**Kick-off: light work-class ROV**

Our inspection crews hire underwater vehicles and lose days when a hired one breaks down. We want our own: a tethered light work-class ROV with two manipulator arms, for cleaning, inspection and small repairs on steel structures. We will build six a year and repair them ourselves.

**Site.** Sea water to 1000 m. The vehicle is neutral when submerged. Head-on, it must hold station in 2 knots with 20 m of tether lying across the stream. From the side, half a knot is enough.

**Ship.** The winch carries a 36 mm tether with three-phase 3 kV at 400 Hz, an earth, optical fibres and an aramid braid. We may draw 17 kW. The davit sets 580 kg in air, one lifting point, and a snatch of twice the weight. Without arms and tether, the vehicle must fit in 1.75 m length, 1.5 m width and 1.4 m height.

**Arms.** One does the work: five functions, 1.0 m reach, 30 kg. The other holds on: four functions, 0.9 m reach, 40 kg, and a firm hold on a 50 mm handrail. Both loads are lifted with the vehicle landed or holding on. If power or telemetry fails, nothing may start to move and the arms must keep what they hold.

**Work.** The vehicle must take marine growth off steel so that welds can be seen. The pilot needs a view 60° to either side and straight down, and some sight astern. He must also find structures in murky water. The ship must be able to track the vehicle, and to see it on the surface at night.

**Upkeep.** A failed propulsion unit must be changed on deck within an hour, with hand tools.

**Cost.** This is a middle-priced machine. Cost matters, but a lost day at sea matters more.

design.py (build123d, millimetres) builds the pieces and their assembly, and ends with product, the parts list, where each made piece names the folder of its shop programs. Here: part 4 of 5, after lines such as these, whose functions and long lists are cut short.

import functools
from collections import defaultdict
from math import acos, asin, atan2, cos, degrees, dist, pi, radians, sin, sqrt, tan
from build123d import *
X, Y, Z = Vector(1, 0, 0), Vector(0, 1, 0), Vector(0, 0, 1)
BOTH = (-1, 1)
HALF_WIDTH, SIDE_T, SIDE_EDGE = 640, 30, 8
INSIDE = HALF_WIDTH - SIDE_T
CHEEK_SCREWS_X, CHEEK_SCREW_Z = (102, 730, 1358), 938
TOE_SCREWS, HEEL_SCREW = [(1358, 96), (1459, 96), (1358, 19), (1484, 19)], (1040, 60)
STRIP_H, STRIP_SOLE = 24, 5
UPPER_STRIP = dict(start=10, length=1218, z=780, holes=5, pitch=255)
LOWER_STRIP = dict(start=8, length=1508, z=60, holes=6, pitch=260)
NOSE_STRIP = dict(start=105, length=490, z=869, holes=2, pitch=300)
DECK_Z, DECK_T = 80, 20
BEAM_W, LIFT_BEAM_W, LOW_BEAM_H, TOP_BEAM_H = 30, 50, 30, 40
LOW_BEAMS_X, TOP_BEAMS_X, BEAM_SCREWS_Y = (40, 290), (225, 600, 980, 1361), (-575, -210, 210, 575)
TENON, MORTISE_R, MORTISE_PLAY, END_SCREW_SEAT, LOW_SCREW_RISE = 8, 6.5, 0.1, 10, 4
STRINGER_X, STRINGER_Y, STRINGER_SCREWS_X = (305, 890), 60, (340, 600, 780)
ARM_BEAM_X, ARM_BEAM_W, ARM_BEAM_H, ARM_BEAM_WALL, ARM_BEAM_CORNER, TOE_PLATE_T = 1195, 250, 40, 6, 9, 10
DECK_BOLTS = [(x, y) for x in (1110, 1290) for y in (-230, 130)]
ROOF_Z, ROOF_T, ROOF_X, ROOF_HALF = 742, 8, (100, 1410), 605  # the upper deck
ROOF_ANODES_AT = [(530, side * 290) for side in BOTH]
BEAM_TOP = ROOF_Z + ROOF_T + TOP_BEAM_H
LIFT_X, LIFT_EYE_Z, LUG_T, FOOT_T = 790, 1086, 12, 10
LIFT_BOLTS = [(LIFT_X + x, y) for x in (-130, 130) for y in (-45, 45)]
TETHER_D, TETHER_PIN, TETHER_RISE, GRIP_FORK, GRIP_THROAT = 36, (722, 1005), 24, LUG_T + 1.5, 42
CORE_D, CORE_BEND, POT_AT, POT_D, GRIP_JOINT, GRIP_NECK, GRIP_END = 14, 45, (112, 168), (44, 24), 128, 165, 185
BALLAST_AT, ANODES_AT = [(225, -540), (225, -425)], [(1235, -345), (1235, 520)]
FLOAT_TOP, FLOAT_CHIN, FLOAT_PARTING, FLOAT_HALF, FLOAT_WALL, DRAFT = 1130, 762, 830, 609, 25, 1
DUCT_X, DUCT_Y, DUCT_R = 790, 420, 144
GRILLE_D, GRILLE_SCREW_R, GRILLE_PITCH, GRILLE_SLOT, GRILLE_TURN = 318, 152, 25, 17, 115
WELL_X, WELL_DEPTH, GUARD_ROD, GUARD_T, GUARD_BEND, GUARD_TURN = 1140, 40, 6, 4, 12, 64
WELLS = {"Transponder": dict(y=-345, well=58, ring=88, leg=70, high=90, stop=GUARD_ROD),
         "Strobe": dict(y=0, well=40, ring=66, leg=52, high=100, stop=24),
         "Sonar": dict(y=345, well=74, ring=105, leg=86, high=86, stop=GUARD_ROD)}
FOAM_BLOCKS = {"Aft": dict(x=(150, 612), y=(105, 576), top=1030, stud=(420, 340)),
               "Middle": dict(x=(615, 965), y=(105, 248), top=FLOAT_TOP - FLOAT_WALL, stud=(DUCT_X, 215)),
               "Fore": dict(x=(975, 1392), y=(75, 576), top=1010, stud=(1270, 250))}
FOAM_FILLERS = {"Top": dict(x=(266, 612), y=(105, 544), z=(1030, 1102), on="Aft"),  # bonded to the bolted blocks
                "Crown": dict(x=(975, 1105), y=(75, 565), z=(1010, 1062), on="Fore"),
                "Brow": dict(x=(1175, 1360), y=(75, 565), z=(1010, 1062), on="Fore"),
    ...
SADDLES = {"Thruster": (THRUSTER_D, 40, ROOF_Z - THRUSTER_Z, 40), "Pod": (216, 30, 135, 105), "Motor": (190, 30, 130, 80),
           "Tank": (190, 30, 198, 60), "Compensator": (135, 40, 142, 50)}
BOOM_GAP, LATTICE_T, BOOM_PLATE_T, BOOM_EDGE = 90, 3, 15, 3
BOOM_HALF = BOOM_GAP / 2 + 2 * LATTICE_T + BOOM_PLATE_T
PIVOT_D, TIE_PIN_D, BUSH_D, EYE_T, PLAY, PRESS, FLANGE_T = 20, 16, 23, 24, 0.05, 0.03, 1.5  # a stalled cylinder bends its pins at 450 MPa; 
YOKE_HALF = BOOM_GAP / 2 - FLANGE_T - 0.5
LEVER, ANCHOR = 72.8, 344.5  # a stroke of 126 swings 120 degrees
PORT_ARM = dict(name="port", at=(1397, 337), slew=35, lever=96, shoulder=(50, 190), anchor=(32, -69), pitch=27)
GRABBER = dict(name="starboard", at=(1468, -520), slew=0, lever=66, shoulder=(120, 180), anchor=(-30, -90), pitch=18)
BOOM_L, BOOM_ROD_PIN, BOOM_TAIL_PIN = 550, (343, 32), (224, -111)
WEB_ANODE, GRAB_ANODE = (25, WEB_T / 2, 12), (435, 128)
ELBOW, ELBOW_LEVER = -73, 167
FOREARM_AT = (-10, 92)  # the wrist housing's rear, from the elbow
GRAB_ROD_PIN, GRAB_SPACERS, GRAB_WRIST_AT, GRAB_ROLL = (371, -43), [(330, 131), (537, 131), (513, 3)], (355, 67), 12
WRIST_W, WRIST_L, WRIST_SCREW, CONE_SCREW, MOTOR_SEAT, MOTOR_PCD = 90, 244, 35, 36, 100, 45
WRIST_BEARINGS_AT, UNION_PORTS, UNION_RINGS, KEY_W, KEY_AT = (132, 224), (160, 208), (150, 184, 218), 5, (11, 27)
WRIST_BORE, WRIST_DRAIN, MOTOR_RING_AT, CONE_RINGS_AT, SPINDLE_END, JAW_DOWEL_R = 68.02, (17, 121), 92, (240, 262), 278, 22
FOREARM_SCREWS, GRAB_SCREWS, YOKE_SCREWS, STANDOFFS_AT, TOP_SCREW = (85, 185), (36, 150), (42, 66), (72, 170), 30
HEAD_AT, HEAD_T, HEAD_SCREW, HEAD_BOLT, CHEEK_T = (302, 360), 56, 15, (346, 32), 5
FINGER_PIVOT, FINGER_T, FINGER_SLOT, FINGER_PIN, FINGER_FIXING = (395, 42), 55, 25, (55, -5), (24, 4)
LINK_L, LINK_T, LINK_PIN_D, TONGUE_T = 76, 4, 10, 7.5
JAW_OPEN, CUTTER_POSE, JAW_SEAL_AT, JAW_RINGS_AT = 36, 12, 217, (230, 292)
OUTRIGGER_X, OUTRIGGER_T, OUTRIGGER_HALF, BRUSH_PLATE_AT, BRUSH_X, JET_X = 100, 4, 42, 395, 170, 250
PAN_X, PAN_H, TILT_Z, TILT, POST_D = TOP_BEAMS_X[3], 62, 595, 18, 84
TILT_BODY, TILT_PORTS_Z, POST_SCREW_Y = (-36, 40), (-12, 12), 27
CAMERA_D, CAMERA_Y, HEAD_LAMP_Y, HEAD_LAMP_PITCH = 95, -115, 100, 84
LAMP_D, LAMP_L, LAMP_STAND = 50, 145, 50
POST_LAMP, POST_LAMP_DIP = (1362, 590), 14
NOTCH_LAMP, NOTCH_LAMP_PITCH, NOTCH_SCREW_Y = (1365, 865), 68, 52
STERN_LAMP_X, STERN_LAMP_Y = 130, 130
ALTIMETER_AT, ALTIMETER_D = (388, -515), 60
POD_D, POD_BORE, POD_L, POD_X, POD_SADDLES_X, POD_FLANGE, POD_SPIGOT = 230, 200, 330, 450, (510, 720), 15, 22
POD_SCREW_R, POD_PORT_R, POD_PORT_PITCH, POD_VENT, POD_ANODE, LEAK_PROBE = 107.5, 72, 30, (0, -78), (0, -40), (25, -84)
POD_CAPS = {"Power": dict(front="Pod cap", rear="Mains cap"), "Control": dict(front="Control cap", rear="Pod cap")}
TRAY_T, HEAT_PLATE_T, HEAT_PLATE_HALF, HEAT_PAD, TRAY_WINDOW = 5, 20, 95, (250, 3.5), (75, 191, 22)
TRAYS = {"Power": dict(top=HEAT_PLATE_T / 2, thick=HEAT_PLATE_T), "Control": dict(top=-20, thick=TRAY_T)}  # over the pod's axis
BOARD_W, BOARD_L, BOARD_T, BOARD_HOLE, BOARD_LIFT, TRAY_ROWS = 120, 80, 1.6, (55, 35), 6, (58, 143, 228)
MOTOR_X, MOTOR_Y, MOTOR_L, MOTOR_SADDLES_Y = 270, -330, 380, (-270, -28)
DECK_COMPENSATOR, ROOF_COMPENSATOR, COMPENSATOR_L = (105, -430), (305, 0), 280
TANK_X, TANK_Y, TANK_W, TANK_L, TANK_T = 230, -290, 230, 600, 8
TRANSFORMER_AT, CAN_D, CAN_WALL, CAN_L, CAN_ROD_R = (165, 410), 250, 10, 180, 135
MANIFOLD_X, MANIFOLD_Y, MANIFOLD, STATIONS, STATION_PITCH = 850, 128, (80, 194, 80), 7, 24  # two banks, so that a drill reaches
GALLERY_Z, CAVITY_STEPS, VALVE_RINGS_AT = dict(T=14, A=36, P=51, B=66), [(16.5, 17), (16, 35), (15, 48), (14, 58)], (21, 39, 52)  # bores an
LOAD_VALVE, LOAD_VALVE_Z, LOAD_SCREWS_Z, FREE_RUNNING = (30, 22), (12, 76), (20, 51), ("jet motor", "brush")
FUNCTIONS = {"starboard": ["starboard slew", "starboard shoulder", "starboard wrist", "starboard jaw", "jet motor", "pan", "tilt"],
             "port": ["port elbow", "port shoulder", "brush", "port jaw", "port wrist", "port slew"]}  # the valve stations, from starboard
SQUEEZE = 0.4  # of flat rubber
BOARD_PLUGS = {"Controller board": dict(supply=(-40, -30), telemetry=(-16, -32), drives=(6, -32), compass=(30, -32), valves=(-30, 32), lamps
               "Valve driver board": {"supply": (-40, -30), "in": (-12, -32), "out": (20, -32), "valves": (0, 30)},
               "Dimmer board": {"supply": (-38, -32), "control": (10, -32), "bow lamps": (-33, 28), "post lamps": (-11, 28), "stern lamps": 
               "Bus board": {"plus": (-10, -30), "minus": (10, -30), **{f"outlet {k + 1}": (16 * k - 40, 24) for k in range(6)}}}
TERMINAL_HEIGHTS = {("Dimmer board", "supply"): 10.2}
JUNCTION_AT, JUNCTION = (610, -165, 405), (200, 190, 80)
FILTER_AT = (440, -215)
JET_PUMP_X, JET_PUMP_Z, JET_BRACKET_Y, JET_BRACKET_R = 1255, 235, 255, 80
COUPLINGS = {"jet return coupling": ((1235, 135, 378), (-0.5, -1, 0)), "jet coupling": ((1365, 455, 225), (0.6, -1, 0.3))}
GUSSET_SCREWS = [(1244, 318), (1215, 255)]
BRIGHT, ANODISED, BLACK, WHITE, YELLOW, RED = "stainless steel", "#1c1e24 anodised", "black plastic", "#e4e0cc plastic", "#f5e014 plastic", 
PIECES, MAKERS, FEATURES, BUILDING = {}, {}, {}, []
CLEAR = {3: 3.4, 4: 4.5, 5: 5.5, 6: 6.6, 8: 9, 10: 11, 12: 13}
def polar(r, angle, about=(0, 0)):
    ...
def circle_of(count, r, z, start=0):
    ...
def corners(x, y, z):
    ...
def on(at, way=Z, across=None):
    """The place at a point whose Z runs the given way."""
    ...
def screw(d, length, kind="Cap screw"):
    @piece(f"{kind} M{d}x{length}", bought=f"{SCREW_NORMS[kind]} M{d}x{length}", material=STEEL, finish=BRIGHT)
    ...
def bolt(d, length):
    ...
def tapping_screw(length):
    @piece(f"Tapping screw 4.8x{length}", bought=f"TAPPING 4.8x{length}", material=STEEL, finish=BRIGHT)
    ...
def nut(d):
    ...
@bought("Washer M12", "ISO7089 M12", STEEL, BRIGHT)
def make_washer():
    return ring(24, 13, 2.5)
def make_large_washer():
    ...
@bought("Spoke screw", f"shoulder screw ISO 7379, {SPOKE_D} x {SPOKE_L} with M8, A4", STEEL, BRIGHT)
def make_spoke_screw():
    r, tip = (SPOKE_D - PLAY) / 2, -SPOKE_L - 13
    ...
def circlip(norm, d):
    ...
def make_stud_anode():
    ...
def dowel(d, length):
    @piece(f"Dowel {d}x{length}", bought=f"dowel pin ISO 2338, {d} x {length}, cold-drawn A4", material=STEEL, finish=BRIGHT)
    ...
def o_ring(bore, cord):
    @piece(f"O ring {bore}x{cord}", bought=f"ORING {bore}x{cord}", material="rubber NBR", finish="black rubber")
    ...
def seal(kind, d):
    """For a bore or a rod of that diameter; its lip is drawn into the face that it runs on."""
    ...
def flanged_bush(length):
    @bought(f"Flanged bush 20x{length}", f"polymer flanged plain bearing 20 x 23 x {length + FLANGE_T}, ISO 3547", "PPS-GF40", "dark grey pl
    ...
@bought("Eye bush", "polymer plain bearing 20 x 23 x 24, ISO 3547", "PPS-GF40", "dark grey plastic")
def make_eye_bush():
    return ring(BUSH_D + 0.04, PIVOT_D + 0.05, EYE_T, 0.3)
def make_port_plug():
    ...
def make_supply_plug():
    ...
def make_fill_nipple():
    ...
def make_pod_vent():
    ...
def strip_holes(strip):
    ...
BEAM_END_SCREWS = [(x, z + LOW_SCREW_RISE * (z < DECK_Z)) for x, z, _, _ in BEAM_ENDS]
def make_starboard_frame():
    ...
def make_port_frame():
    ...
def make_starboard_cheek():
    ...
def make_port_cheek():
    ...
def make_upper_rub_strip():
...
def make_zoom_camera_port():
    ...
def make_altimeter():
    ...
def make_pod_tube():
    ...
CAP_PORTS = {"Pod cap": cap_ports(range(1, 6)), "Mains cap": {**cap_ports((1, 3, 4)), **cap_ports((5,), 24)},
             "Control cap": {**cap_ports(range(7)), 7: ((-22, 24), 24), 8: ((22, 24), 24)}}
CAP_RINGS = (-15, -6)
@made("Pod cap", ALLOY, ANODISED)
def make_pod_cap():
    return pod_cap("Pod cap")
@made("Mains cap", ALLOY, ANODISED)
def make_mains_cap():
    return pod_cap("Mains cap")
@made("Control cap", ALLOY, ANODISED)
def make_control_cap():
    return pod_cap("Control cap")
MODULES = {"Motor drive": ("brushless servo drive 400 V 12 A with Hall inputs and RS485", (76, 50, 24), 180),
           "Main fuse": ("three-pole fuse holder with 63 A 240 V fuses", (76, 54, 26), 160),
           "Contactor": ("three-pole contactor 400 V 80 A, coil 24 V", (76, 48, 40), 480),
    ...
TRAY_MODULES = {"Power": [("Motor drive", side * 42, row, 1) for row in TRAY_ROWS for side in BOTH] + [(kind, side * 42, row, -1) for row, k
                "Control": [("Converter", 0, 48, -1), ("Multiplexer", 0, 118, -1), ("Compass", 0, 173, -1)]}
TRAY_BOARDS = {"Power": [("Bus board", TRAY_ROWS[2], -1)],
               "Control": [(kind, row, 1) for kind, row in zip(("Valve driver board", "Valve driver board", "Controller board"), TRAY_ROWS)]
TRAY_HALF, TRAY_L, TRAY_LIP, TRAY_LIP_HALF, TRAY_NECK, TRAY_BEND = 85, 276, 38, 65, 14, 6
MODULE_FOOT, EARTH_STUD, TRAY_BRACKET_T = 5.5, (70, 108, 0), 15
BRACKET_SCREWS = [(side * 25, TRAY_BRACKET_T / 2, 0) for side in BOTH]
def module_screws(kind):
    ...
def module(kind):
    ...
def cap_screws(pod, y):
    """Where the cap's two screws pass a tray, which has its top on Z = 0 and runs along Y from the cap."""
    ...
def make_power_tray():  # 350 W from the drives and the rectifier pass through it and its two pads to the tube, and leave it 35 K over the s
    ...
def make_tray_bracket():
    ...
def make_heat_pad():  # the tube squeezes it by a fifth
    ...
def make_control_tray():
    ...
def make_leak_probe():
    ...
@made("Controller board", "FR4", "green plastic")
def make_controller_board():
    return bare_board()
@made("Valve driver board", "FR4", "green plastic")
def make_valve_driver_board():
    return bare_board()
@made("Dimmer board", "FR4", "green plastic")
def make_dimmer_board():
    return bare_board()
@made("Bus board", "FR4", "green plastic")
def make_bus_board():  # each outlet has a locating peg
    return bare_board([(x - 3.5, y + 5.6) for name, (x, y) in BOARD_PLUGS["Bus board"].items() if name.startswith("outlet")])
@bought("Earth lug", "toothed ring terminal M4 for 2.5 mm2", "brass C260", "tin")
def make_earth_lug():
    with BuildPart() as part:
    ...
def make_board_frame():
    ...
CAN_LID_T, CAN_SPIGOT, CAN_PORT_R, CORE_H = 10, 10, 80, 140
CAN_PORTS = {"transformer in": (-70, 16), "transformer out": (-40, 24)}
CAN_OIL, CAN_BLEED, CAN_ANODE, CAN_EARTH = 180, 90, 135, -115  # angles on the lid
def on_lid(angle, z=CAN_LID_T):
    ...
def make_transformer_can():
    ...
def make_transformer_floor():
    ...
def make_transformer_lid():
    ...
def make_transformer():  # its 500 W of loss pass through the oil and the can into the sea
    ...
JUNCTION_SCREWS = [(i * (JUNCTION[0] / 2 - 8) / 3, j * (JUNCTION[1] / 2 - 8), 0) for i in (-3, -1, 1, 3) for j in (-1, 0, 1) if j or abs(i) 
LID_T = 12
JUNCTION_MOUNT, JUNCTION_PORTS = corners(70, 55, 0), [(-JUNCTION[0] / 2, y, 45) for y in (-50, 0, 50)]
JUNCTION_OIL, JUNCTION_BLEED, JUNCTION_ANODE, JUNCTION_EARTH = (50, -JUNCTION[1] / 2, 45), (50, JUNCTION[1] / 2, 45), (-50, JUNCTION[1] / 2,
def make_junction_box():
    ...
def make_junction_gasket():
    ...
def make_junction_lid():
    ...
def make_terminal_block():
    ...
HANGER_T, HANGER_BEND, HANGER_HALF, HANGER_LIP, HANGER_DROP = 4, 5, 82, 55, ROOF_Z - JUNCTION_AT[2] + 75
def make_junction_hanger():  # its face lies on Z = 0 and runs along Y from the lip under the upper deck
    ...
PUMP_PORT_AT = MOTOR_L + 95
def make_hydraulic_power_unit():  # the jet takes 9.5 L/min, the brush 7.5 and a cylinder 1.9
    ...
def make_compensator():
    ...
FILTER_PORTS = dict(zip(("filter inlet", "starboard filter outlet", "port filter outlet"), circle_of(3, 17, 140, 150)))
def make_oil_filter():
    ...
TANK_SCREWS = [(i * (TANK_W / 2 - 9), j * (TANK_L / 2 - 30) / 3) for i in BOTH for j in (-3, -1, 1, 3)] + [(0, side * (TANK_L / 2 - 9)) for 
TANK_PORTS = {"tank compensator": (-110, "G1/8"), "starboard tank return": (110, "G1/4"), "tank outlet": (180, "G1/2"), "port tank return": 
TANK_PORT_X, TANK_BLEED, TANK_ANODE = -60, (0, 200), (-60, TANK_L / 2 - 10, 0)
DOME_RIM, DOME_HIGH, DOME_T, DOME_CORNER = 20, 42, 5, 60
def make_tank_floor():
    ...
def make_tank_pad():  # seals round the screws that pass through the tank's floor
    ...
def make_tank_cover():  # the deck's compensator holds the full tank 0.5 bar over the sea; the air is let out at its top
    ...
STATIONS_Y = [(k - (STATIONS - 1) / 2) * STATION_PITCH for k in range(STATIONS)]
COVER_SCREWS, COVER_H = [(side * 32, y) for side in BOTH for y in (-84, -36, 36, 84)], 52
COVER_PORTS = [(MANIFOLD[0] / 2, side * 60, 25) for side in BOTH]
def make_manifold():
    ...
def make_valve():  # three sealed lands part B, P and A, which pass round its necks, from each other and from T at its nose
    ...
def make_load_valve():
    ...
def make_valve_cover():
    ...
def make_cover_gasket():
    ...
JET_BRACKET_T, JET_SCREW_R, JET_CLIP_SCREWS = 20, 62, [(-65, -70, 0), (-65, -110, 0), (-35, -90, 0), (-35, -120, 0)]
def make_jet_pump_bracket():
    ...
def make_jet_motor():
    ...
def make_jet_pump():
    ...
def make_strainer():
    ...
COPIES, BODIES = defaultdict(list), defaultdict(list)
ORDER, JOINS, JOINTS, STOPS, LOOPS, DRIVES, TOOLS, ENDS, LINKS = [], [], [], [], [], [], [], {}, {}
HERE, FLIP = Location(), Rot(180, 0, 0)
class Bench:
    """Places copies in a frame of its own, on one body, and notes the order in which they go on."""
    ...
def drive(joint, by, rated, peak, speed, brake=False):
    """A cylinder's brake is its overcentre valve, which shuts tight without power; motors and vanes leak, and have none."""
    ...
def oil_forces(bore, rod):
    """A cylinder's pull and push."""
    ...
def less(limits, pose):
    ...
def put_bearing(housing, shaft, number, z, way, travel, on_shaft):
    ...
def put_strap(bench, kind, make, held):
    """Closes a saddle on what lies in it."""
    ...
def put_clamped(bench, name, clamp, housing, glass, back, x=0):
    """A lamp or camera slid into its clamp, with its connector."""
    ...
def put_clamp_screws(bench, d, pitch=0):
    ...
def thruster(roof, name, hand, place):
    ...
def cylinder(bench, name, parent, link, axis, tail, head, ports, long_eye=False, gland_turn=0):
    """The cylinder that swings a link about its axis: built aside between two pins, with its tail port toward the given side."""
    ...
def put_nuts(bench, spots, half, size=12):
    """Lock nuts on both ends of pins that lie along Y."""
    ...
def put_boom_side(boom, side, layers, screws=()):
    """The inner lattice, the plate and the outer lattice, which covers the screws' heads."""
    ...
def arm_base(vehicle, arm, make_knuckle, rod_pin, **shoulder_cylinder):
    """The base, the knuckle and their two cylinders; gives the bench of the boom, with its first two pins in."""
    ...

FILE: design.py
def wrist(unit, name, make_housing, ports, drain, roll, opening, fingers, payload):
    """The wrist and its jaw; ports are the faces of the jaw's two fittings and the ways that they point."""
    unit.put(make_housing)
    unit.put(o_ring(59, 3), Pos(0, 0, MOTOR_RING_AT), -Z, 100)
    unit.elbow(f"{name} wrist drain", drain, ports[0][0], -Z)
    hand = unit.at(Rot(0, 0, roll), f"{name} wrist")
    motor = unit.step([unit.copy(WRIST_MOTOR[0], Pos(0, 0, MOTOR_SEAT)), hand.copy(WRIST_MOTOR[1], Pos(0, 0, MOTOR_SEAT))], -Z, 140)
    unit.several(screw(6, 20), circle_of(3, MOTOR_PCD / 2, MOTOR_SEAT + 10), travel=160)
    for side, port, z, (way, onward) in zip(BOTH, "AB", UNION_PORTS, ports):
        unit.fitting(f"{name} wrist {port}", (side * 15, 0, MOTOR_SEAT - 104), -Z)
        if onward == way:
            unit.fitting(f"{name} jaw {port}", Z * z + way * (WRIST_W / 2), way)
        else:
            unit.elbow(f"{name} jaw {port}", Z * z + way * (WRIST_W / 2), way, onward)

    still = unit.aside()
    turning = still.at(Rot(0, 0, roll), hand.body)
    spindle = turning.put(make_wrist_spindle)
    pin_at, finger_pin = crosshead(opening)
    sliding = turning.aside(Pos(0, 0, pin_at - JAW_PIN_AT), f"{name} jaw rod")
    rod = sliding.put(make_jaw_rod)
    sliding.put(make_jaw_piston, way=-Z, travel=20, glue=rod)
    sliding.put(seal("Piston seal", 32), Pos(0, 0, sum(JAW_PISTON_AT) / 2), -Z, 15)
    turning.fit(sliding, f"{name} jaw piston", Z, 130)
    gland = turning.aside()
    flange = gland.put(make_jaw_gland)
    JOINS.extend([pin, flange, "press"] for pin in gland.several(dowel(6, 40), jaw_dowels(SPINDLE_END - 8), travel=40))
    gland.put(o_ring(28, 2.5), Pos(0, 0, JAW_RINGS_AT[0]), -Z, 25)
    gland.put(o_ring(15, 2.5), Pos(0, 0, JAW_RINGS_AT[1]), travel=20)
    gland.put(seal("Rod seal", 16), Pos(0, 0, JAW_SEAL_AT), -Z, 20)
    turning.fit(gland, f"{name} jaw gland", Z, 220)
    nose = still.aside()
    nose.put(make_wrist_cone)
    nose.put(o_ring(64.7, 2), Pos(0, 0, CONE_RINGS_AT[0]), -Z, 10)
    nose.put(o_ring(55, 3), Pos(0, 0, CONE_RINGS_AT[1]), travel=20)
    still.fit(nose, f"{name} wrist cone", -Z, 170)
    put_bearing(still, turning, 61909, WRIST_BEARINGS_AT[1], -Z, 130, spindle)
    union = still.aside(on((0, 0, 0), Z, ports[0][0]))
    union.put(make_union_sleeve)
    for z in UNION_RINGS[::-1]:
        turning.put(seal("Rotary seal", 45), Pos(0, 0, z), -Z, 110)
        union.put(o_ring(64.7, 2), Pos(0, 0, z), -Z, 80)
    still.fit(union, f"{name} union sleeve", -Z, 120)
    put_bearing(still, turning, 61909, WRIST_BEARINGS_AT[0], -Z, 40, spindle)
    turning.put(circlip("DIN 471", 45), on((0, 0, WRIST_BEARINGS_AT[0]), -Z), travel=20)
    unit.fit(still, f"{name} spindle", Z, 140)
    unit.several(screw(6, 20), corners(CONE_SCREW, CONE_SCREW, WRIST_L + 8), travel=25)

    head = hand.put(make_jaw_head, travel=130)
    hand.several(screw(6, 65), corners(HEAD_SCREW, HEAD_SCREW, HEAD_AT[1] - 30), travel=100)
    hand.at(body=sliding.body).put(dowel(LINK_PIN_D, 24), on((0, -12, pin_at), Y), travel=25, press=rod)
    planes = [on((0, 0, 0), Y * side, Z) for side in BOTH]
    for k, (plane, word) in enumerate(zip(planes, ("lower", "upper"))):
        for side, flank_word in zip(BOTH, ("near", "far")):  # a link on each side of the tongue, so that nothing twists the rod
            middle = side * ((TONGUE_T + LINK_T) / 2 + 0.2 + k * (LINK_T + 0.2))
            link = hand.at(plane * Location((pin_at, 0, middle - LINK_T / 2), (0, 0, degrees(asin(finger_pin[1] / LINK_L)))), f"{name} {word} {flank_word} link")
            link.put(make_jaw_link, way=Z * side, travel=20)
            link.joint(link.body, sliding.body, Z)
            link.loop(f"{name} {word} finger", (LINK_L, 0, 0), Z)
    for plane in planes:
        hand.put(make_jaw_cheek, plane * Pos(0, 0, HEAD_T / 2))
    hand.several(bolt(8, 80), [(side * HEAD_BOLT[1], HEAD_T / 2 + CHEEK_T, HEAD_BOLT[0]) for side in BOTH], Y, 85)
    hand.several(nut(8), [(side * HEAD_BOLT[1], -HEAD_T / 2 - CHEEK_T, HEAD_BOLT[0]) for side in BOTH], -Y, 20)
    for plane, word, make_finger in zip(planes, ("lower", "upper"), fingers):
        digit = hand.at(plane * Location((*FINGER_PIVOT, 0), (0, 0, opening)), f"{name} {word} finger")
        digit.put(make_finger, way=X + Y * 0.2)
        for side in BOTH * (make_finger is make_grabber_finger):  # these blank the fixings for soft pads
            digit.put(screw(6, 8, "Button screw"), on((*FINGER_FIXING, side * FINGER_T / 2), Z * side), travel=12)
        digit.put(make_link_pin, Pos(FINGER_PIN), travel=70)
        put_nuts(digit.at(Pos(FINGER_PIN) * Rot(90, 0, 0)), [(0, 0)], FINGER_T / 2, 6)
        digit.joint(digit.body, hand.body, Z)
        hand.put(make_finger_pivot_pin, plane * Pos(FINGER_PIVOT), travel=85)
    put_nuts(hand, [(side * FINGER_PIVOT[1], FINGER_PIVOT[0]) for side in BOTH], HEAD_T / 2 + CHEEK_T, 8)

    hand.joint(hand.body, unit.body, Z)
    sliding.joint(f"{name} jaw", hand.body, Z, less((crosshead(0)[0], crosshead(JAW_OPEN)[0]), pin_at), "slide")
    drive(hand.body, motor, 60, 100, 120)
    drive(f"{name} jaw", (spindle, rod), *oil_forces(32, 16), 15, brake=True)
    TOOLS.append({"on": head, "at": hand.point((0, 0, FINGER_PIVOT[0] + 95)), "payload_kg": payload})


def outrigger(forearm):
    """The cup brush and the jet nozzle, on four standoffs above the forearm."""
    feet = [(side * TOP_SCREW, z) for side in BOTH for z in STANDOFFS_AT]
    forearm.several(make_outrigger_standoff, [(WRIST_W / 2, *at) for at in feet], X)
    bracket = forearm.aside()
    floor = bracket.put(make_outrigger_floor, on((OUTRIGGER_X, 0, 0), X, Z))
    cheeks = [bracket.put(make_outrigger_cheek, on((0, side * OUTRIGGER_HALF - OUTRIGGER_T * (side < 0), 0), Y, Z), Z * side, weld=floor) for side in BOTH]  # TIG
    plate = bracket.put(make_brush_plate, Pos(0, 0, BRUSH_PLATE_AT), weld=cheeks[0])
    JOINS.append([plate, cheeks[1], "weld"])
    seat = bracket.at(Pos(BRUSH_X, 0, BRUSH_PLATE_AT))
    brush = seat.at(body="brush")
    motor = seat.step([seat.copy(BRUSH_MOTOR[0]), brush.copy(BRUSH_MOTOR[1])], -Z, 40)
    seat.several(screw(6, 16), circle_of(3, MOTOR_PCD / 2, BRUSH_PLATE_T), travel=20)
    for side, port in zip(BOTH, "AB"):
        seat.fitting(f"brush {port}", (side * 15, 0, -104), -Z)
    brush.put(make_brush_arbor, travel=30)
    brush.put(screw(6, 6, "Set screw"), on((0, 13.98, 22), Y), travel=12)
    brush.put(make_cup_brush, Pos(0, 0, 92), travel=25)  # it is only run the way that tightens its thread
    jet = bracket.at(Pos(JET_X, 0, BRUSH_PLATE_AT + BRUSH_PLATE_T))
    jet.put(make_jet_nozzle, travel=30)
    jet.put(nut(16), on((0, 0, -BRUSH_PLATE_T), -Z), travel=25)
    jet.fitting("jet nozzle", (0, 0, -24), -Z)
    forearm.fit(bracket, "outrigger", X, 60)
    forearm.several(screw(8, 70), [(OUTRIGGER_X + OUTRIGGER_T, *at) for at in feet], X, 75)
    brush.joint("brush", forearm.body, Z)
    drive("brush", motor, 16, 23, 3600)


def port_arm(vehicle):
    boom = arm_base(vehicle, PORT_ARM, make_port_knuckle, BOOM_ROD_PIN, ports=-Z, gland_turn=180)
    elbow_place = Location((BOOM_L, 0, 0), (0, -ELBOW, 0))
    forearm = boom.aside(elbow_place, "port forearm")
    unit = forearm.at(on((FOREARM_AT[0], 0, FOREARM_AT[1]), X, Z))
    wrist(unit, "port", make_forearm_housing, [(-Y, -Z), (-Y, -Z.rotate(Axis.Y, -30))], FOREARM_DRAIN, 0, CUTTER_POSE, (make_long_finger, make_hook_finger), 30)
    for side in BOTH:  # screws blank the housing's side fixings, but for the anode's
        fixings = [(up * WRIST_SCREW, side * WRIST_W / 2, z) for up in BOTH[::-1] for z in FOREARM_SCREWS]
        if side < 0:
            unit.screw_in(make_stud_anode, fixings.pop(), -Y)
        unit.several(screw(6, 12, "Button screw"), fixings, Y * side, 15)
    outrigger(unit)
    yoke = forearm.put(make_elbow_yoke, on((0, 0, 0), -Y, X), -Y)
    forearm.several(screw(8, 90), [(FOREARM_AT[0] + x, side * TOP_SCREW, -28) for x in YOKE_SCREWS for side in BOTH], -Z, 95)
    for side in BOTH:
        forearm.put(flanged_bush(10), on((0, side * YOKE_HALF, 0), Y * side), travel=15, press=yoke)
    x, z = polar(LEVER, ELBOW_LEVER)
    tail, head = (BOOM_TAIL_PIN[0], 0, BOOM_TAIL_PIN[1]), tuple((elbow_place * Pos(x, 0, z)).position)
    bending = cylinder(boom, "port elbow", boom.body, forearm, -Y, tail, head, -Z, gland_turn=180)
    forearm.fit(bending, "elbow cylinder", -X, 70)
    forearm.put(dowel(PIVOT_D, 85), on((x, -42.5, z), Y), travel=90, press=yoke)

    near = boom.aside()
    webs = [near.at(on((0, 0, 0), -Y, X) * place) for place in WEB_PLACES]
    near.step([web.copy(make_boom_web) for web in webs], Y, 20)
    webs[0].screw_in(make_stud_anode, WEB_ANODE, Y)
    put_boom_side(near, -1, [make_port_inner_lattice, make_port_boom_plate, make_port_lattice], WEB_SPOTS)
    boom.fit(near, "port boom side", -Y, 140)
    boom.put(make_boom_pivot_pin, on((BOOM_L, 0, 0), Y))
    boom.put(make_boom_pivot_pin, on(tail, Y))
    boom.put(make_boom_eye_spacer, on((tail[0], -BOOM_GAP / 2, tail[2]), Y), travel=140)
    boom.fit(forearm, "port forearm", Y, 150)
    boom.put(make_boom_eye_spacer, on((tail[0], BOOM_GAP / 2, tail[2]), -Y), -Z, 80)
    put_boom_side(boom, 1, [make_port_inner_lattice, make_port_boom_far_plate, make_port_lattice], WEB_SPOTS)
    put_nuts(boom, PORT_PINS, BOOM_HALF)


def grabber(vehicle):
    boom = arm_base(vehicle, GRABBER, make_starboard_knuckle, GRAB_ROD_PIN, ports=Z, long_eye=True, gland_turn=180)
    put_boom_side(boom, -1, [make_grabber_lattice, make_grabber_boom_plate, make_grabber_lattice])
    boom.several(make_boom_cross_pin, [(x, 0, z) for x, z in GRAB_SPACERS], Y)
    boom.several(make_boom_spacer, [(x, -BOOM_GAP / 2, z) for x, z in GRAB_SPACERS], Y, 140)
    lower, upper = grab_wrist_screws(0)[:2], grab_wrist_screws(0)[2:]
    boom.several(make_wrist_shim, [(x, -BOOM_GAP / 2 - LATTICE_T, z) for x, z, _ in upper], Y)
    unit = boom.aside(on((GRAB_WRIST_AT[0], 0, GRAB_WRIST_AT[1]), X, Z))
    wrist(unit, "starboard", make_grabber_wrist_housing, [(X, -Z), (-X, -X)], GRAB_DRAIN, -GRAB_ROLL, JAW_OPEN, (make_grabber_finger, make_grabber_finger), 40)
    boom.fit(unit, "starboard wrist", Y, 150)
    boom.several(make_wrist_shim, [(x, BOOM_GAP / 2, z) for x, z, _ in upper], Y)
    put_boom_side(boom, 1, [make_grabber_lattice, make_grabber_boom_far_plate, make_grabber_lattice])
    boom.screw_in(make_stud_anode, (GRAB_ANODE[0], BOOM_HALF - LATTICE_T, GRAB_ANODE[1]), Y)
    put_nuts(boom, [(0, 0), GRAB_ROD_PIN, *GRAB_SPACERS], BOOM_HALF)
    for side in BOTH:
        boom.several(screw(6, 30, "Button screw"), [(x, side * BOOM_HALF, z) for x, z, _ in lower] + [(x, side * (BOOM_HALF - LATTICE_T), z) for x, z, _ in upper], Y * side, 35)


def camera_head(roof):
    still = roof.at(Pos(PAN_X, 0, ROOF_Z))
    pan = still.at(body="camera pan")
    actuator = still.step([still.copy(make_pan_actuator), pan.copy(make_pan_shaft)], -Z, 30)
    still.several(screw(8, 20), [(side * 30, 0, ROOF_T) for side in BOTH], travel=25)
    pan.joint(pan.body, "frame", Z, (-70, 70))
    drive(pan.body, actuator, 30, 40, 20)
    post = pan.aside(Pos(0, 0, TILT_Z - ROOF_Z))
    tilt = pan.at(Location((0, 0, TILT_Z - ROOF_Z), (0, TILT, 0)), "camera tilt")
    actuator = post.step([post.copy(make_tilt_actuator), tilt.copy(make_tilt_shaft, on((0, -POST_D / 2, 0), Y, X))], Z, 20)
    post.put(make_head_post)
    post.several(screw(8, 45), [(0, side * POST_SCREW_Y, POST_TOP - 11) for side in BOTH])
    for port, pan_z, tilt_z in zip("AB", (-30, -50), TILT_PORTS_Z):
        still.fitting(f"pan {port}", (-POST_D / 2, 0, pan_z), -X)
        post.fitting(f"tilt {port}", (1 - POST_D / 2, 0, tilt_z), -X)
    still.end("pan sensor", (-POST_D / 2, 0, -12), -X)
    post.end("tilt sensor", (-POST_D / 2, 0, TILT_BODY[1] - 7), -X)
    pan.fit(post, "head post", -Z, 60)
    pan.put(screw(8, 20, "Set screw"), on((-26, 0, -PAN_H - 14), -X), travel=40)
    tilt.joint(tilt.body, pan.body, -Y, less((-90, 30), -TILT))
    drive(tilt.body, actuator, 30, 40, 20)
    for y, make_clamp, d, pitch in ((CAMERA_Y, make_camera_clamp, CAMERA_D, 0), (HEAD_LAMP_Y, make_head_lamp_clamp, LAMP_D, HEAD_LAMP_PITCH)):
        holder = tilt.at(on((0, y, 0), X, Z if y > 0 else -Z))
        clamp = holder.put(make_clamp, way=-Y, travel=25)
        holder.put(screw(6, 6, "Set screw"), Pos(0, abs(y) - POST_D / 2 - 10, 12), travel=10)
        if pitch:
            for side, word in zip(BOTH, ("lower", "upper")):
                put_clamped(holder, f"{word} head lamp", clamp, make_lamp, make_lamp_glass, 80, side * pitch / 2)
        else:
            put_clamped(holder, "zoom camera", clamp, make_zoom_camera, make_zoom_camera_port, 105)
        put_clamp_screws(holder, d, pitch)


def put_tray(shelf, name):
    if name == "Control":
        shelf.put(make_control_tray, way=Y)
        shelf.several(screw(6, 16), cap_screws(name, TRAY_T), Y, 15)
        return
    shelf.put(make_tray_bracket, way=Y)
    shelf.several(screw(6, 25), cap_screws(name, TRAY_BRACKET_T), Y, 30)
    plate = shelf.put(make_power_tray, way=Y)
    shelf.several(screw(6, 30), BRACKET_SCREWS, travel=35)
    for side in BOTH:
        shelf.put(make_heat_pad, on((side * HEAT_PLATE_HALF, TRAY_L / 2, -HEAT_PLATE_T / 2), X * side, Y), travel=10, glue=plate)

def pod(bench, name):
    """A pressure pod, built aside: the loaded tray slides in with the front cap."""
    unit = bench.aside(POD_PLACES[name])
    tube = unit.put(make_pod_tube)
    for end, place in (("front", Pos(0, 0, POD_L)), ("rear", Rot(0, 180, 0))):
        cap = unit.aside(place)
        lid = cap.put(MAKERS[POD_CAPS[name][end]])
        for z in CAP_RINGS[::-1]:
            cap.put(o_ring(194.2, 3.53), Pos(0, 0, z), -Z, 25)
        for k, (at, _) in CAP_PORTS[POD_CAPS[name][end]].items():
            cap.connector(f"{name} pod {end} {k}", (*at, POD_FLANGE), Z)
        if POD_CAPS[name][end] == "Pod cap":
            cap.screw_in(make_pod_vent, (*POD_VENT, POD_FLANGE), Z)
            cap.screw_in(make_stud_anode, (*POD_ANODE, POD_FLANGE), Z)
        if end == "front":
            cap.put(make_leak_probe, on((*LEAK_PROBE, -POD_SPIGOT), -Z, X), travel=10, glue=lid)
            cap.end(f"{name} leak probe", (*LEAK_PROBE, -POD_SPIGOT - 4), -Z)
            shelf = cap.at(on((0, TRAYS[name]["top"], -POD_SPIGOT), Y, X))
            put_tray(shelf, name)
            shelf.earth(name, Pos(EARTH_STUD))
            faces = {1: HERE, -1: Pos(0, 0, -TRAYS[name]["thick"]) * Rot(0, 180, 0)}
            for kind, x, y, face in TRAY_MODULES[name]:
                seat = shelf.at(Pos(x, y) * faces[face])
                box = seat.put(module(kind), travel=20)
                for terminal, x in (("in", -18), ("signal", 0), ("out", 18)):
                    seat.end(f"{box} {terminal}", (x, 0, MODULES[kind][1][2]), Z)
                seat.several(screw(4, 12 if name == "Power" else 10), module_screws(kind), travel=14)
            for kind, y, face in TRAY_BOARDS[name]:
                seat = shelf.at(Pos(0, y) * faces[face])
                seat.put(make_board_frame, travel=10)
                board = seat.put(MAKERS[kind], Pos(0, 0, BOARD_LIFT), travel=20)
                seat.several(screw(3, 12), corners(*BOARD_HOLE, BOARD_LIFT + BOARD_T), travel=14)
                for plug, at in BOARD_PLUGS[kind].items():
                    seat.end(f"{board} {plug}", (*at, BOARD_LIFT + BOARD_T + TERMINAL_HEIGHTS.get((kind, plug), 0)), Z)
        unit.at(place).fit(cap, f"{name} pod {end} cap", Z, 310 if end == "front" else 30)
        unit.at(place).several(screw(6, 30), circle_of(4, POD_SCREW_R, POD_FLANGE, 45), travel=35)
    return unit, tube


def put_saddles(bench, saddles, screw_z, length):
    for kind, places in saddles.items():
        for place in places:
            bench.put(MAKERS[f"{kind} saddle"], place, -Y)
            bench.several(screw(8, length), [(*at, screw_z) for at in plan(place, foot_spots(kind))], Z if screw_z > ROOF_Z else -Z, length + 5)


def lower_frame(vehicle):
    underside = DECK_Z - DECK_T
    beam = vehicle.put(make_arm_beam, Pos(ARM_BEAM_X, 0, underside - ARM_BEAM_H / 2))
    for side in BOTH:
        vehicle.put(make_toe_plate, on((0, side * INSIDE + TOE_PLATE_T * (side < 0), 0), -Y, X), Z * -side, weld=beam)  # TIG
    for make, spots in zip((make_arm_bolt_sleeve, make_deck_bolt_sleeve), BEAM_SLEEVES.values()):
        JOINS.extend([sleeve, beam, "weld"] for sleeve in vehicle.several(make, [(*at, underside - ARM_BEAM_H) for at in spots]))
    vehicle.several(make_anode, [(*at, underside - ARM_BEAM_H) for at in ANODES_AT], -Z)
    vehicle.several(bolt(8, 60), [(*at, underside - ARM_BEAM_H - 10) for at in ANODES_AT], -Z, 65)
    vehicle.several(nut(8), [(*at, underside) for at in ANODES_AT])
    grabber(vehicle)
    port_arm(vehicle)
    vehicle.put(make_lower_deck, Pos(0, 0, underside), -X, 400)
    vehicle.several(screw(8, 70), [(*at, DECK_Z) for at in DECK_BOLTS], travel=75)
    vehicle.several(nut(8), [(*at, underside - ARM_BEAM_H) for at in DECK_BOLTS], -Z)
    for x in LOW_BEAMS_X:
        vehicle.put(make_lower_crossbeam, Pos(x, 0, underside - LOW_BEAM_H / 2), -Z)
    for side in BOTH:
        vehicle.put(make_stringer, Pos(0, side * STRINGER_Y, underside - LOW_BEAM_H / 2), -Z)
    vehicle.several(screw(8, 35), [(*at, DECK_Z) for at in DECK_SCREWS])
    for at in BALLAST_AT:
        vehicle.put(make_ballast_weight, Pos(*at, underside - 30), -Z)
    vehicle.several(bolt(8, 60), [(*at, underside - 30) for at in BALLAST_AT], -Z, 65)
    vehicle.several(nut(8), [(*at, DECK_Z) for at in BALLAST_AT])
    put_saddles(vehicle, DECK_SADDLES, underside, 35)


def compensator(bench, name, place):
    seat = bench.at(place)
    body = seat.put(make_compensator, Pos(0, 0, -COMPENSATOR_L / 2), -Y, 90)
    put_strap(seat, "Compensator", make_compensator_strap, body)
    seat.screw_in(make_fill_nipple, (25, 15, -COMPENSATOR_L / 2), -Z)
    seat.fitting(name, (0, -67.5, 30 - COMPENSATOR_L / 2), -Y)


def hydraulics(vehicle):
    compensator(vehicle, "deck compensator", DECK_SADDLES["Compensator"][0])
    unit = vehicle.at(on((MOTOR_X, MOTOR_Y, DECK_Z + SADDLES["Motor"][2]), Y, X))
    motor = unit.put(make_hydraulic_power_unit, way=-Y, travel=200)
    unit.connector("pump motor", (0, 0, 0), -Z)
    unit.fitting("pump motor oil", (0, -60, 0), -Z)
    unit.fitting("pump outlet", (42, 0, PUMP_PORT_AT), X, "G1/4")
    unit.fitting("pump inlet", (0, -50, PUMP_PORT_AT), -Y, "G1/2")
    for place in DECK_SADDLES["Motor"]:
        put_strap(vehicle.at(place), "Motor", make_motor_strap, motor)

    tank = vehicle.at(Pos(TANK_X, TANK_Y, DECK_Z + SADDLES["Motor"][2] + SADDLES["Tank"][2] + 2 - SQUEEZE))
    for y in MOTOR_SADDLES_Y:
        tank.put(make_tank_pad, Pos(MOTOR_X - TANK_X, y - TANK_Y, SQUEEZE - 2))
    floor = tank.put(make_tank_floor)
    tank.several(screw(8, 25, "Countersunk screw"), [(MOTOR_X - TANK_X + x, y - TANK_Y, TANK_T) for x, _, _ in foot_spots("Tank") for y in MOTOR_SADDLES_Y], travel=30)
    for name, (y, size) in TANK_PORTS.items():
        tank.fitting(name, (TANK_PORT_X, y, 0), -Z, size)
    tank.screw_in(make_stud_anode, TANK_ANODE, -Z)
    tank.put(make_tank_cover, Pos(0, 0, TANK_T), glue=floor)  # flange sealant
    tank.several(screw(5, 12), [(*at, TANK_T + DOME_T) for at in TANK_SCREWS], travel=15)
    tank.screw_in(make_port_plug, (*TANK_BLEED, TANK_T + DOME_HIGH), Z)

    strainer = vehicle.at(Pos(*FILTER_AT, DECK_Z))
    strainer.put(make_oil_filter)
    strainer.several(screw(8, 35), [(x, y, -DECK_T) for x, y, _ in FILTER_SCREWS], -Z, 40)
    for name, at in FILTER_PORTS.items():
        strainer.fitting(name, at, Z, "G1/4")


def valve_pack(vehicle, name, side, place):
    """Each pack has its own supply and return at its outer end; its wrist drains into the inner end."""
    pack = vehicle.aside(place)
    x, y, high = MANIFOLD[0] / 2, MANIFOLD[1] / 2, MANIFOLD[2]
    pack.put(make_manifold)
    for k, at in enumerate(STATIONS_Y, 1):
        cartridge = pack.aside(Pos(0, at, high))
        cartridge.put(make_valve)
        for (d, _), deep in zip(CAVITY_STEPS[1:], VALVE_RINGS_AT):
            cartridge.put(o_ring(d - 2.5, 1.5), Pos(0, 0, -deep), -Z, 40)
        pack.fit(cartridge, f"{name} valve {k}", Z, 60)
    pack.put(make_cover_gasket, Pos(0, 0, high))
    cover = pack.at(Pos(0, 0, high + 2 - SQUEEZE))
    cover.put(make_valve_cover)
    cover.several(screw(6, 65), [(*at, COVER_H) for at in COVER_SCREWS], travel=70)
    cover.connector(f"{name} pack", COVER_PORTS[0], X)
    for k, at in enumerate(STATIONS_Y):
        cover.end(f"{name} coil {k}", (11, at, COVER_PORTS[0][2]), X)
    cover.fitting(f"{name} pack oil", COVER_PORTS[1], X)
    cover.screw_in(make_port_plug, (0, 0, COVER_H), Z)
    pack.screw_in(make_stud_anode, (-x, 0, high / 2), -X)
    for gallery in "PT":
        pack.fitting(f"{name} pack {gallery}", (0, side * y, GALLERY_Z[gallery]), Y * side, "G1/4")
    pack.screw_in(make_supply_plug, (0, -side * y, GALLERY_Z["P"]), Y * -side)
    pack.elbow(f"{name} pack drain", (0, -side * y, GALLERY_Z["T"]), Y * -side, X, "G1/4")
    for function, at in zip(FUNCTIONS[name], STATIONS_Y):
        face = x + LOAD_VALVE[0] * (function not in FREE_RUNNING)
        if face > x:
            pack.put(make_load_valve, Pos(x, at, 0), X, 10)
            pack.several(screw(6, 40), [(face, at, z) for z in LOAD_SCREWS_Z], X, 45)
        for port in "AB":
            pack.fitting(f"{function} valve {port}", (face, at, GALLERY_Z[port]), X)
    for spare in STATIONS_Y[len(FUNCTIONS[name]):]:
        pack.several(make_port_plug, [(x, spare, GALLERY_Z[port]) for port in "AB"], X, 12)
    vehicle.fit(pack, f"{name} valve pack", Z, 200)
    vehicle.several(screw(8, 35), [(*at, DECK_Z - DECK_T) for at in plan(place, MANIFOLD_SCREWS)], -Z, 40)

def deck_equipment(vehicle):
    can = vehicle.at(Pos(*TRANSFORMER_AT, DECK_Z + CAN_LID_T))
    can.put(make_transformer_floor, FLIP, -Z)
    can.put(o_ring(229.1, 3), Pos(0, 0, 5), travel=15)
    can.put(make_transformer, Pos(0, 0, CAN_SPIGOT))
    can.put(bolt(8, 150), Pos(0, 0, CAN_SPIGOT + CORE_H), travel=175)
    can.put(make_transformer_can, travel=200)
    lid = can.aside(Pos(0, 0, CAN_L))
    lid.put(make_transformer_lid)
    lid.put(o_ring(229.1, 3), Pos(0, 0, -5), -Z, 15)
    for name, (angle, _) in CAN_PORTS.items():
        lid.connector(name, on_lid(angle), Z)
        lid.end(f"{name} winding", on_lid(angle, CAN_SPIGOT + CORE_H - CAN_L), Z)
    lid.fitting("transformer oil", on_lid(CAN_OIL), Z)
    lid.screw_in(make_port_plug, on_lid(CAN_BLEED), Z)
    lid.screw_in(make_stud_anode, on_lid(CAN_ANODE), Z)
    lid.earth("transformer", on(on_lid(CAN_EARTH, -CAN_SPIGOT), -Z, X))
    lid.end("transformer screen", Vector(on_lid(CAN_EARTH, CAN_SPIGOT + CORE_H - CAN_L)) + X * 7, Z)
    can.fit(lid, "transformer lid", Z, 30)
    can.several(screw(8, 245, "Threaded rod"), circle_of(4, CAN_ROD_R, CAN_L + CAN_LID_T + 12.5, 45), travel=270)
    can.several(nut(8), circle_of(4, CAN_ROD_R, CAN_L + CAN_LID_T, 45), travel=15)
    can.several(nut(8), circle_of(4, CAN_ROD_R, -CAN_LID_T - DECK_T, 45), -Z, 15)

    unit, tube = pod(vehicle, "Power")
    vehicle.fit(unit, "power pod", Z, 300)
    for place in DECK_SADDLES["Pod"]:
        put_strap(vehicle.at(place), "Pod", make_pod_strap, tube)

    sounder = vehicle.at(Pos(*ALTIMETER_AT, DECK_Z))
    sounder.put(make_altimeter_block)
    sounder.several(screw(8, 40), [(x, y, -DECK_T) for x, y, _ in ALTIMETER_SCREWS], -Z, 45)
    altimeter = sounder.put(make_altimeter, way=-Y)
    sounder.put(make_altimeter_cap, Rot(0, 0, 180), Y, clamp=altimeter)
    sounder.several(screw(8, 50), [(side * 42, -28, 40) for side in BOTH], -Y)
    sounder.connector("altimeter", (0, 0, 200), Z)

    jet = vehicle.aside(on((JET_PUMP_X, JET_BRACKET_Y, JET_PUMP_Z), Y, -X))
    jet.put(make_jet_pump_bracket)
    jet.several(screw(6, 12, "Button screw"), JET_CLIP_SCREWS, -Z, 15)
    jet.put(make_jet_motor, way=-Z)
    jet.put(make_jet_pump, Pos(0, 0, JET_BRACKET_T))
    jet.several(screw(8, 45), circle_of(4, JET_SCREW_R, -12), -Z, 46)
    jet.put(make_strainer, Pos(0, 0, JET_BRACKET_T + 60))
    jet.fitting("jet motor A", (0, 48, -190), Y)
    jet.fitting("jet motor B", (-48, -15, -230), -X)
    jet.fitting("jet pump", (0, 70, JET_BRACKET_T + 42), Y)
    vehicle.fit(jet, "jet pump", Z, 300)
    vehicle.several(bolt(8, 80), [(*at, DECK_Z - DECK_T - ARM_BEAM_H) for at in JET_BRACKET_BOLTS], -Z, 85)
    for name, (at, way) in COUPLINGS.items():
        for side, word in zip(BOTH, ("in", "out")):
            vehicle.at(on(at, way)).end(f"{name} {word}", (0, 0, side * 35), Z * side)


def upper_frame(vehicle):
    """The upper deck with all that hangs under it, built aside."""
    roof, top = vehicle.aside(), ROOF_Z + ROOF_T
    roof.put(make_upper_deck, Pos(0, 0, ROOF_Z))
    for x, make in zip(TOP_BEAMS_X, (make_upper_crossbeam, make_lift_crossbeam, make_lift_crossbeam, make_bow_crossbeam)):
        roof.put(make, Pos(x, 0, BEAM_TOP - TOP_BEAM_H / 2))
    roof.several(screw(8, 25), [(x, y, ROOF_Z) for x in TOP_BEAMS_X for y in BEAM_SCREWS_Y], -Z, 30)
    roof.several(make_anode, [(*at, ROOF_Z) for at in ROOF_ANODES_AT], -Z)
    roof.several(bolt(8, 30), [(*at, ROOF_Z - 10) for at in ROOF_ANODES_AT], -Z, 35)
    roof.several(nut(8), [(*at, top) for at in ROOF_ANODES_AT], travel=20)
    lift = roof.aside()
    foot = lift.put(make_lift_foot, Pos(0, 0, top))
    lift.put(make_lift_lug, on((0, LUG_T / 2, 0), -Y, X), Y, weld=foot)  # TIG, both sides
    roof.fit(lift, "lift point", Z, 60)
    roof.several(bolt(10, 30), [(*at, top + FOOT_T) for at in LIFT_BOLTS], travel=35)
    roof.several(nut(10), [(*at, ROOF_Z) for at in LIFT_BOLTS], -Z, 20)
    grip = roof.at(Location((TETHER_PIN[0], 0, TETHER_PIN[1]), (0, TETHER_RISE - 90, 180)))
    grip.put(make_tether_grip, travel=80)
    grip.put(bolt(12, 75), on((0, -30, 0), -Y), travel=80)
    grip.put(nut(12), on((0, 30, 0), Y), travel=20)
    termination = grip.aside()
    socket = termination.put(make_tether_socket)
    termination.put(make_tether_potting, way=-Z, glue=socket)
    termination.put(make_bend_restrictor, glue=socket)
    grip.fit(termination, "tether termination", Z, 30)
    grip.end("tether", (0, 0, POT_AT[1] + 2), Z)
    grip.end("potting", (0, 0, POT_AT[0]), -Z)
    grip.end("tether core", CORE_EXIT, X)

    for name, hand, place in thruster_places():
        thruster(roof, name, hand, place)
    put_saddles(roof, ROOF_SADDLES, top, 25)
    junction_box(roof)
    compensator(roof, "roof compensator", ROOF_SADDLES["Compensator"][0])
    unit, tube = pod(roof, "Control")
    roof.fit(unit, "control pod", -Z, 300)
    for place in ROOF_SADDLES["Pod"]:
        put_strap(roof.at(place), "Pod", make_pod_strap, tube)

    notch = roof.at(on((NOTCH_LAMP[0], 0, NOTCH_LAMP[1]), X, -Y))
    clamp = notch.put(make_notch_clamp, way=-Y)
    roof.several(screw(8, 65), [(NOTCH_LAMP[0], side * NOTCH_SCREW_Y, ROOF_Z) for side in BOTH], -Z, 70)
    put_clamped(notch, "bow camera", clamp, make_mono_camera, make_mono_camera_port, 15, NOTCH_LAMP_PITCH / 2)
    put_clamped(notch, "bow lamp", clamp, make_lamp, make_lamp_glass, 15, -NOTCH_LAMP_PITCH / 2)
    put_clamp_screws(notch, LAMP_D, NOTCH_LAMP_PITCH)
    for side, name in zip((-1, 0, 1), ("starboard stern lamp", "stern camera", "port stern lamp")):
        holder = roof.aside(on((STERN_LAMP_X, side * STERN_LAMP_Y, ROOF_Z - LAMP_STAND), -X, -Y))
        put_clamped(holder, name, holder.put(make_lamp_clamp), *((make_lamp, make_lamp_glass) if side else (make_mono_camera, make_mono_camera_port)), 20)
        put_clamp_screws(holder, LAMP_D)
        roof.fit(holder, name, -Z, 60)
        roof.put(screw(8, 20), Pos(STERN_LAMP_X, side * STERN_LAMP_Y, top), travel=25)
    camera_head(roof)
    return roof


def junction_box(roof):
    box = roof.aside(on(JUNCTION_AT, -Y, X))
    box.put(make_junction_box)
    box.put(make_terminal_block, Pos(0, 0, 18), travel=70)
    box.several(screw(6, 16), [(side * 50, 0, 26) for side in BOTH], travel=75)
    box.earth("junction", Pos(JUNCTION_EARTH), 70)
    box.end("junction earth terminal", (7, 50, 38), Y)
    box.put(make_junction_gasket, Pos(0, 0, JUNCTION[2]))
    box.put(make_junction_lid, Pos(0, 0, JUNCTION[2] + 2 - SQUEEZE))
    box.several(screw(6, 25), [(x, y, JUNCTION[2] + 2 + LID_T - SQUEEZE) for x, y, _ in JUNCTION_SCREWS], travel=30)
    for name, at in zip(("junction power", "junction fibre", "junction tether"), JUNCTION_PORTS):
        box.connector(name, at, -X)
        box.end(f"{name} terminal", (-42, at[1] * 0.8, at[2]), -X)
    box.fitting("junction oil", JUNCTION_OIL, -Y)
    box.screw_in(make_port_plug, JUNCTION_BLEED, Y)
    box.screw_in(make_stud_anode, JUNCTION_ANODE, Y)
    box.put(make_junction_hanger, Location((0, ROOF_Z - JUNCTION_AT[2], 0), (0, 0, 180)), -Z)
    box.several(screw(6, 12), [(x, y, -HANGER_T) for x, y, _ in JUNCTION_MOUNT], -Z, 15)
    roof.fit(box, "junction box", -Z, 60)
    roof.several(screw(8, 25), [(*at, ROOF_Z + ROOF_T) for at in HANGER_BOLTS], travel=30)
    roof.several(nut(8), [(*at, ROOF_Z - HANGER_T) for at in HANGER_BOLTS], -Z, 20)


def flank(side):
    return on((0, side * INSIDE, 0), -Y, X)


def put_sunk_screws(vehicle, side, spots):
    """On large washers, which spread their load on the plastic."""
    vehicle.several(make_large_washer, [(x, side * (HALF_WIDTH - END_SCREW_SEAT), z) for x, z in spots], Y * side)
    vehicle.several(screw(8, 30), [(x, side * (HALF_WIDTH - END_SCREW_SEAT + 2), z) for x, z in spots], Y * side)


def put_side_frame(vehicle, side):
    frame = vehicle.aside()
    frame.put(make_port_frame if side > 0 else make_starboard_frame, flank(side))
    ahead = X.rotate(Axis.Y, POST_LAMP_DIP)
    holder = frame.at(on((POST_LAMP[0], side * (INSIDE - LAMP_STAND), POST_LAMP[1]), ahead, (Y * side).cross(ahead)))
    clamp = holder.put(make_lamp_clamp, way=-Y)
    frame.put(screw(8, 45, "Button screw"), on((POST_LAMP[0], side * HALF_WIDTH, POST_LAMP[1]), Y * side))
    word = "port" if side > 0 else "starboard"
    put_clamped(holder, f"{word} post lamp", clamp, make_lamp, make_lamp_glass, 50)
    put_clamp_screws(holder, LAMP_D)
    if side > 0:
        frame.put(make_strainer_guard, flank(side))
        frame.several(screw(8, 60, "Button screw"), [(x, HALF_WIDTH, z) for x, z in GUSSET_SCREWS], Y, 65)
        frame.several(make_wide_washer, [(x, INSIDE - 15, z) for x, z in GUSSET_SCREWS], -Y)
        frame.several(nut(8), [(x, INSIDE - 18, z) for x, z in GUSSET_SCREWS], -Y)
    vehicle.fit(frame, f"{word} side", Y * side, 150)
    vehicle.several(screw(8, 40, "Button screw"), [(x, side * HALF_WIDTH, z) for x, z in TOE_SCREWS], Y * side)
    put_sunk_screws(vehicle, side, [HEEL_SCREW])


def put_strip(bench, make, strip, place):
    bench.put(make, place)
    bench.at(place).several(tapping_screw(22), [(x, 0, STRIP_SOLE) for x in strip_holes(strip)], travel=50)


def close_side(vehicle, side):
    put_sunk_screws(vehicle, side, BEAM_END_SCREWS[:-1])
    vehicle.several(screw(8, 40, "Button screw"), [(x, side * HALF_WIDTH, z) for x, z in BEAM_END_SCREWS[-1:]], Y * side)
    for make, strip in ((make_upper_rub_strip, UPPER_STRIP), (make_lower_rub_strip, LOWER_STRIP)):
        put_strip(vehicle, make, strip, on((strip["start"], side * HALF_WIDTH, strip["z"]), Y * side, X))

def buoyancy(vehicle):
    for kind, block in FOAM_BLOCKS.items():
        (x, y), top = block["stud"], block["top"]
        length = top - ROOF_Z + (52 if kind == "Middle" else 32)
        for side in BOTH:
            stack, turn = vehicle.aside(Pos(x, side * y)), HERE if side > 0 else FLIP
            bolted = stack.put(foam_block(kind, block["x"], block["y"], (BEAM_TOP, top), (x, y), CLEAR[10]), Pos(0, 0, (BEAM_TOP + top) / 2) * turn)
            for name, filler in FOAM_FILLERS.items():
                if filler["on"] == kind:
                    way = Z * (side if filler["z"][1] > BEAM_TOP else -side)
                    stack.put(foam_block(name, filler["x"], filler["y"], filler["z"], (x, y), 64), Pos(0, 0, sum(filler["z"]) / 2) * turn, way, 300, glue=bolted)
            vehicle.fit(stack, f"{kind} {'port' if side > 0 else 'starboard'} foam", Z, 350)
        vehicle.several(screw(10, length, "Threaded rod"), [(x, side * y, ROOF_Z - 14 + length) for side in BOTH], travel=length + 5)
        vehicle.several(nut(10), [(x, side * y, ROOF_Z) for side in BOTH], -Z, 240)
        if kind != "Middle":
            vehicle.several(make_wide_washer, [(x, side * y, top) for side in BOTH])
            vehicle.several(nut(10), [(x, side * y, top + 3) for side in BOTH])

    shell = vehicle.aside()
    skin = shell.put(make_float)
    for side in BOTH:
        for x in CHEEK_SCREWS_X:
            shell.put(make_float_insert, on((x, side * INSIDE, CHEEK_SCREW_Z), Y * side), glue=skin)
        shell.put(make_port_cheek if side > 0 else make_starboard_cheek, flank(side), Z * -side)
        shell.several(screw(8, 40), [(x, side * (HALF_WIDTH - 10), CHEEK_SCREW_Z) for x in CHEEK_SCREWS_X], Y * side)
        put_strip(shell, make_nose_rub_strip, NOSE_STRIP, nose_strip_place(side))
    for place in GRILLE_PLACES:
        shell.put(make_grille, place)
        shell.at(place).several(tapping_screw(19), circle_of(4, GRILLE_SCREW_R, 2, 20), travel=25)
    for name, well in WELLS.items():
        floor = shell.at(Pos(WELL_X, well["y"], FLOAT_TOP - WELL_DEPTH))
        floor.step([floor.copy(MAKERS[name])] + ([floor.copy(make_strobe_dome)] if name == "Strobe" else []), Z, 90)
        floor.put(nut(16), on((0, 0, -FLOAT_WALL), -Z), travel=20)
        floor.end(name, (0, 0, -36), -Z)
        guard = shell.aside(GUARD_PLACES[name])
        base = guard.put(MAKERS[f"{name} guard ring"])
        legs = [guard.put(MAKERS[f"{name} guard leg"], Rot(0, 0, turn), weld=base) for turn in (0, 120, 240)]  # TIG
        if name == "Strobe":
            crown = guard.put(make_strobe_guard_crown, Pos(0, 0, well["high"] + GUARD_ROD / 2))
        else:
            crown = guard.put(make_guard_hub, Location((0, 0, well["high"] - GUARD_ROD / 2), (0, 0, 30)))
        JOINS.extend([crown, leg, "weld"] for leg in legs)
        shell.fit(guard, f"{name} guard", Z, 110)
        shell.at(GUARD_PLACES[name]).several(tapping_screw(19), guard_screws(well, GUARD_T), travel=25)
    vehicle.fit(shell, "float", Z, 400)
    for side in BOTH:
        vehicle.put(make_eye_nut, Location((DUCT_X, side * FOAM_BLOCKS["Middle"]["stud"][1], FLOAT_TOP), (0, 0, 45)), travel=20)


def assemble():
    vehicle = Bench()
    lower_frame(vehicle)
    hydraulics(vehicle)
    for name, side, place in zip(FUNCTIONS, BOTH, MANIFOLD_PLACES):
        valve_pack(vehicle, name, side, place)
    deck_equipment(vehicle)
    put_side_frame(vehicle, 1)
    vehicle.fit(upper_frame(vehicle), "upper deck", -Y, 60, lowered=550)
    close_side(vehicle, 1)
    put_side_frame(vehicle, -1)
    close_side(vehicle, -1)
    buoyancy(vehicle)


def copies(name):
    return [place * MAKERS[name]() for place in COPIES[name]]


# ---------------------------------------------------------------- Hoses and cables
# Supply: the tether brings 3 kV three-phase at 400 Hz, 3.2 A, from the ship's breaker to the junction box and the transformer, which gives 220 V, 52 A to the power pod.
#   The controller holds the six drives to 8.5 kW together, so that the vehicle draws 44 A, through 63 A main fuses and an 80 A connector and contactor.
#   Ahead of the contactor, through 4 A fuses: the insulation monitor, and the converter, 3 A, so that the controller is awake to close the contactor.
#   Behind the contactor: the pump motor, 18 A through 20 A fuses, and the rectifier, which gives 300 V, 28 A to the bus board.
#   300 V: six drives of 12 A behind 16 A fuses, each with one cable of phases, earth and Hall wires to its thruster (5.3 A, peak 11 A).
#   24 V, 25 A from the converter: two valve drivers (14 coils of 0.33 A each, by its valve pack's cable), the dimmer (seven lamps of 1.7 A; 1.6 A for cameras,
#   sonar, altimeter, strobe and transponder) and the controller (multiplexer, compass, contactor coil, the head's potentiometers, a leak probe in each pod).
#   5 V, 0.5 A: a regulator on each logic board.
# Earth: the tether's earth core goes on to a stud in the junction box, the transformer, each pod and each thruster, and to the pump motor.
# Stop: the buttons and the insulation monitor on the ship cut the tether's supply. Without telemetry, or at a leak or an earth fault, the controller drops the contactor;
#   the valves centre, and the overcentre valves hold the arms.
# Oil: tank, pump, filter, the two valve packs, two hoses to each function, and back to the tank. One compensator keeps the tank, the pump motor and the wrists over
#   sea pressure, the other the transformer, the junction box and the valve covers. Oil is pumped in at their nipples, and each housing is bled at its top.
# Runs that share a connector or a fitting part at a moulded splice or a tee, which is not drawn
HOSE, GREY_HOSE, BIG_HOSE, BLUE_HOSE, PALE_HOSE = (8, "#2a2c36 rubber"), (11, "#9a9a94 rubber"), (11, "#3a3a42 rubber"), (13, "#24488c rubber"), (16, "#aab0c0 plastic")
FERRULE, THIN_BLUE_HOSE, YELLOW_HOSE, TETHER = (17, BRIGHT), (10, "#3a62a8 rubber"), (10, "#d8c020 plastic"), (TETHER_D, "#c4d21c plastic")
POWER, SIGNAL, THIN, GREY, WIRE = (11, "black rubber"), (8, "black rubber"), (6, "black rubber"), (14, "#74786c rubber"), (2, "grey plastic")
MAINS, SUCTION_HOSE, DRAIN_HOSE, CORE = (16, "black rubber"), (20, "#3a3a42 rubber"), (6, "#2a2c36 rubber"), (CORE_D, "#74786c rubber")
MAINS_CORES, PUMP_CORES, PHASES = ([(d, f"{colour} plastic") for colour in ("brown", "black", "grey")] for d in (5, 2.6, 2))  # 10, 2.5 and 1.5 mm2
BUS_PAIR, HEAVY_PAIR, PAIR, COIL_WIRES = ([(d, "red plastic"), (d, "black plastic")] for d in (5, 2.6, 2, 1))
EARTH, MULTICORE, VALVE_CORES = [(2.6, "green and yellow plastic")], [(3, "grey plastic")], [(5, "grey plastic"), (2, "red plastic")]  # 14 coil lines and their common
HOSE_PITCH = {"over the boom": 18}  # where a bundle is tied loosely
LOOMS = {"Power": dict(levels={1: 50, -1: -66}, way=((TRAY_WINDOW[0], 50), (TRAY_WINDOW[0], -40), (52, -66)), x=POD_X + POD_L - POD_SPIGOT - TRAY_WINDOW[1]),  # through the tray's windows
         "Control": dict(levels={1: 24, -1: -79}, way=((90.5, 6), (90.5, -29), (68, -64)), x=None)}  # beside the tray; the wires run so far over and under the pod's axis
TIE = (1.5, "black plastic")

# A point is (x, y, z) on the vehicle, or (link, x, y, z) from a link's pivot
BUNDLES = {
    "port riser": [(1040, 125, 120), (1200, 130, 102), (1330, 170, 112), (1380, 240, 160), (1378, 310, 208), ("port boom", 0, 0, 60), ("port boom", 90, 0, 100)],
    "over the boom": [("port boom", 194, 0, 132), ("port boom", 325, 0, 146), ("port boom", 466, 0, 134), ("port boom", 580, 0, 160)],
    "port apron": [(1060, 65, 100), (1220, 60, 95), (1390, 70, 100), (1455, 170, 118), (1480, 270, 110)],
    "starboard riser": [(1030, -135, 115), (1200, -140, 100), (1315, -220, 130), (1300, -360, 175), (1315, -480, 185), (1400, -540, 190), ("starboard boom", -10, 0, 30), ("starboard boom", 150, 0, 45)],
    "starboard apron": [(1030, -176, 112), (1200, -185, 97), (1365, -270, 97), (1450, -420, 48)],
    "head riser": [(1010, -55, 195), (965, -10, 330), (940, 0, 560), (1020, 0, 680), (1150, 0, 680)],
}
RUNS = [
    (TETHER, "tether", (461, 0, 1121), (322, 0, 1183), (157, 0, 1238), (-55, 0, 1270), (-366, 0, 1274), (-600, 0, 1265), None),
    (CORE, "tether core", (560, -10, 860), (450, -40, 790), (420, -120, 725), (395, -180, 550), "junction tether"),
    (POWER, "junction power", (415, -195, 360), (425, 100, 380), (290, 270, 400), "transformer in"),
    (SIGNAL, "junction fibre", (400, -175, 475), (405, -185, 610), (360, -95, 655), "Control pod rear 1"),
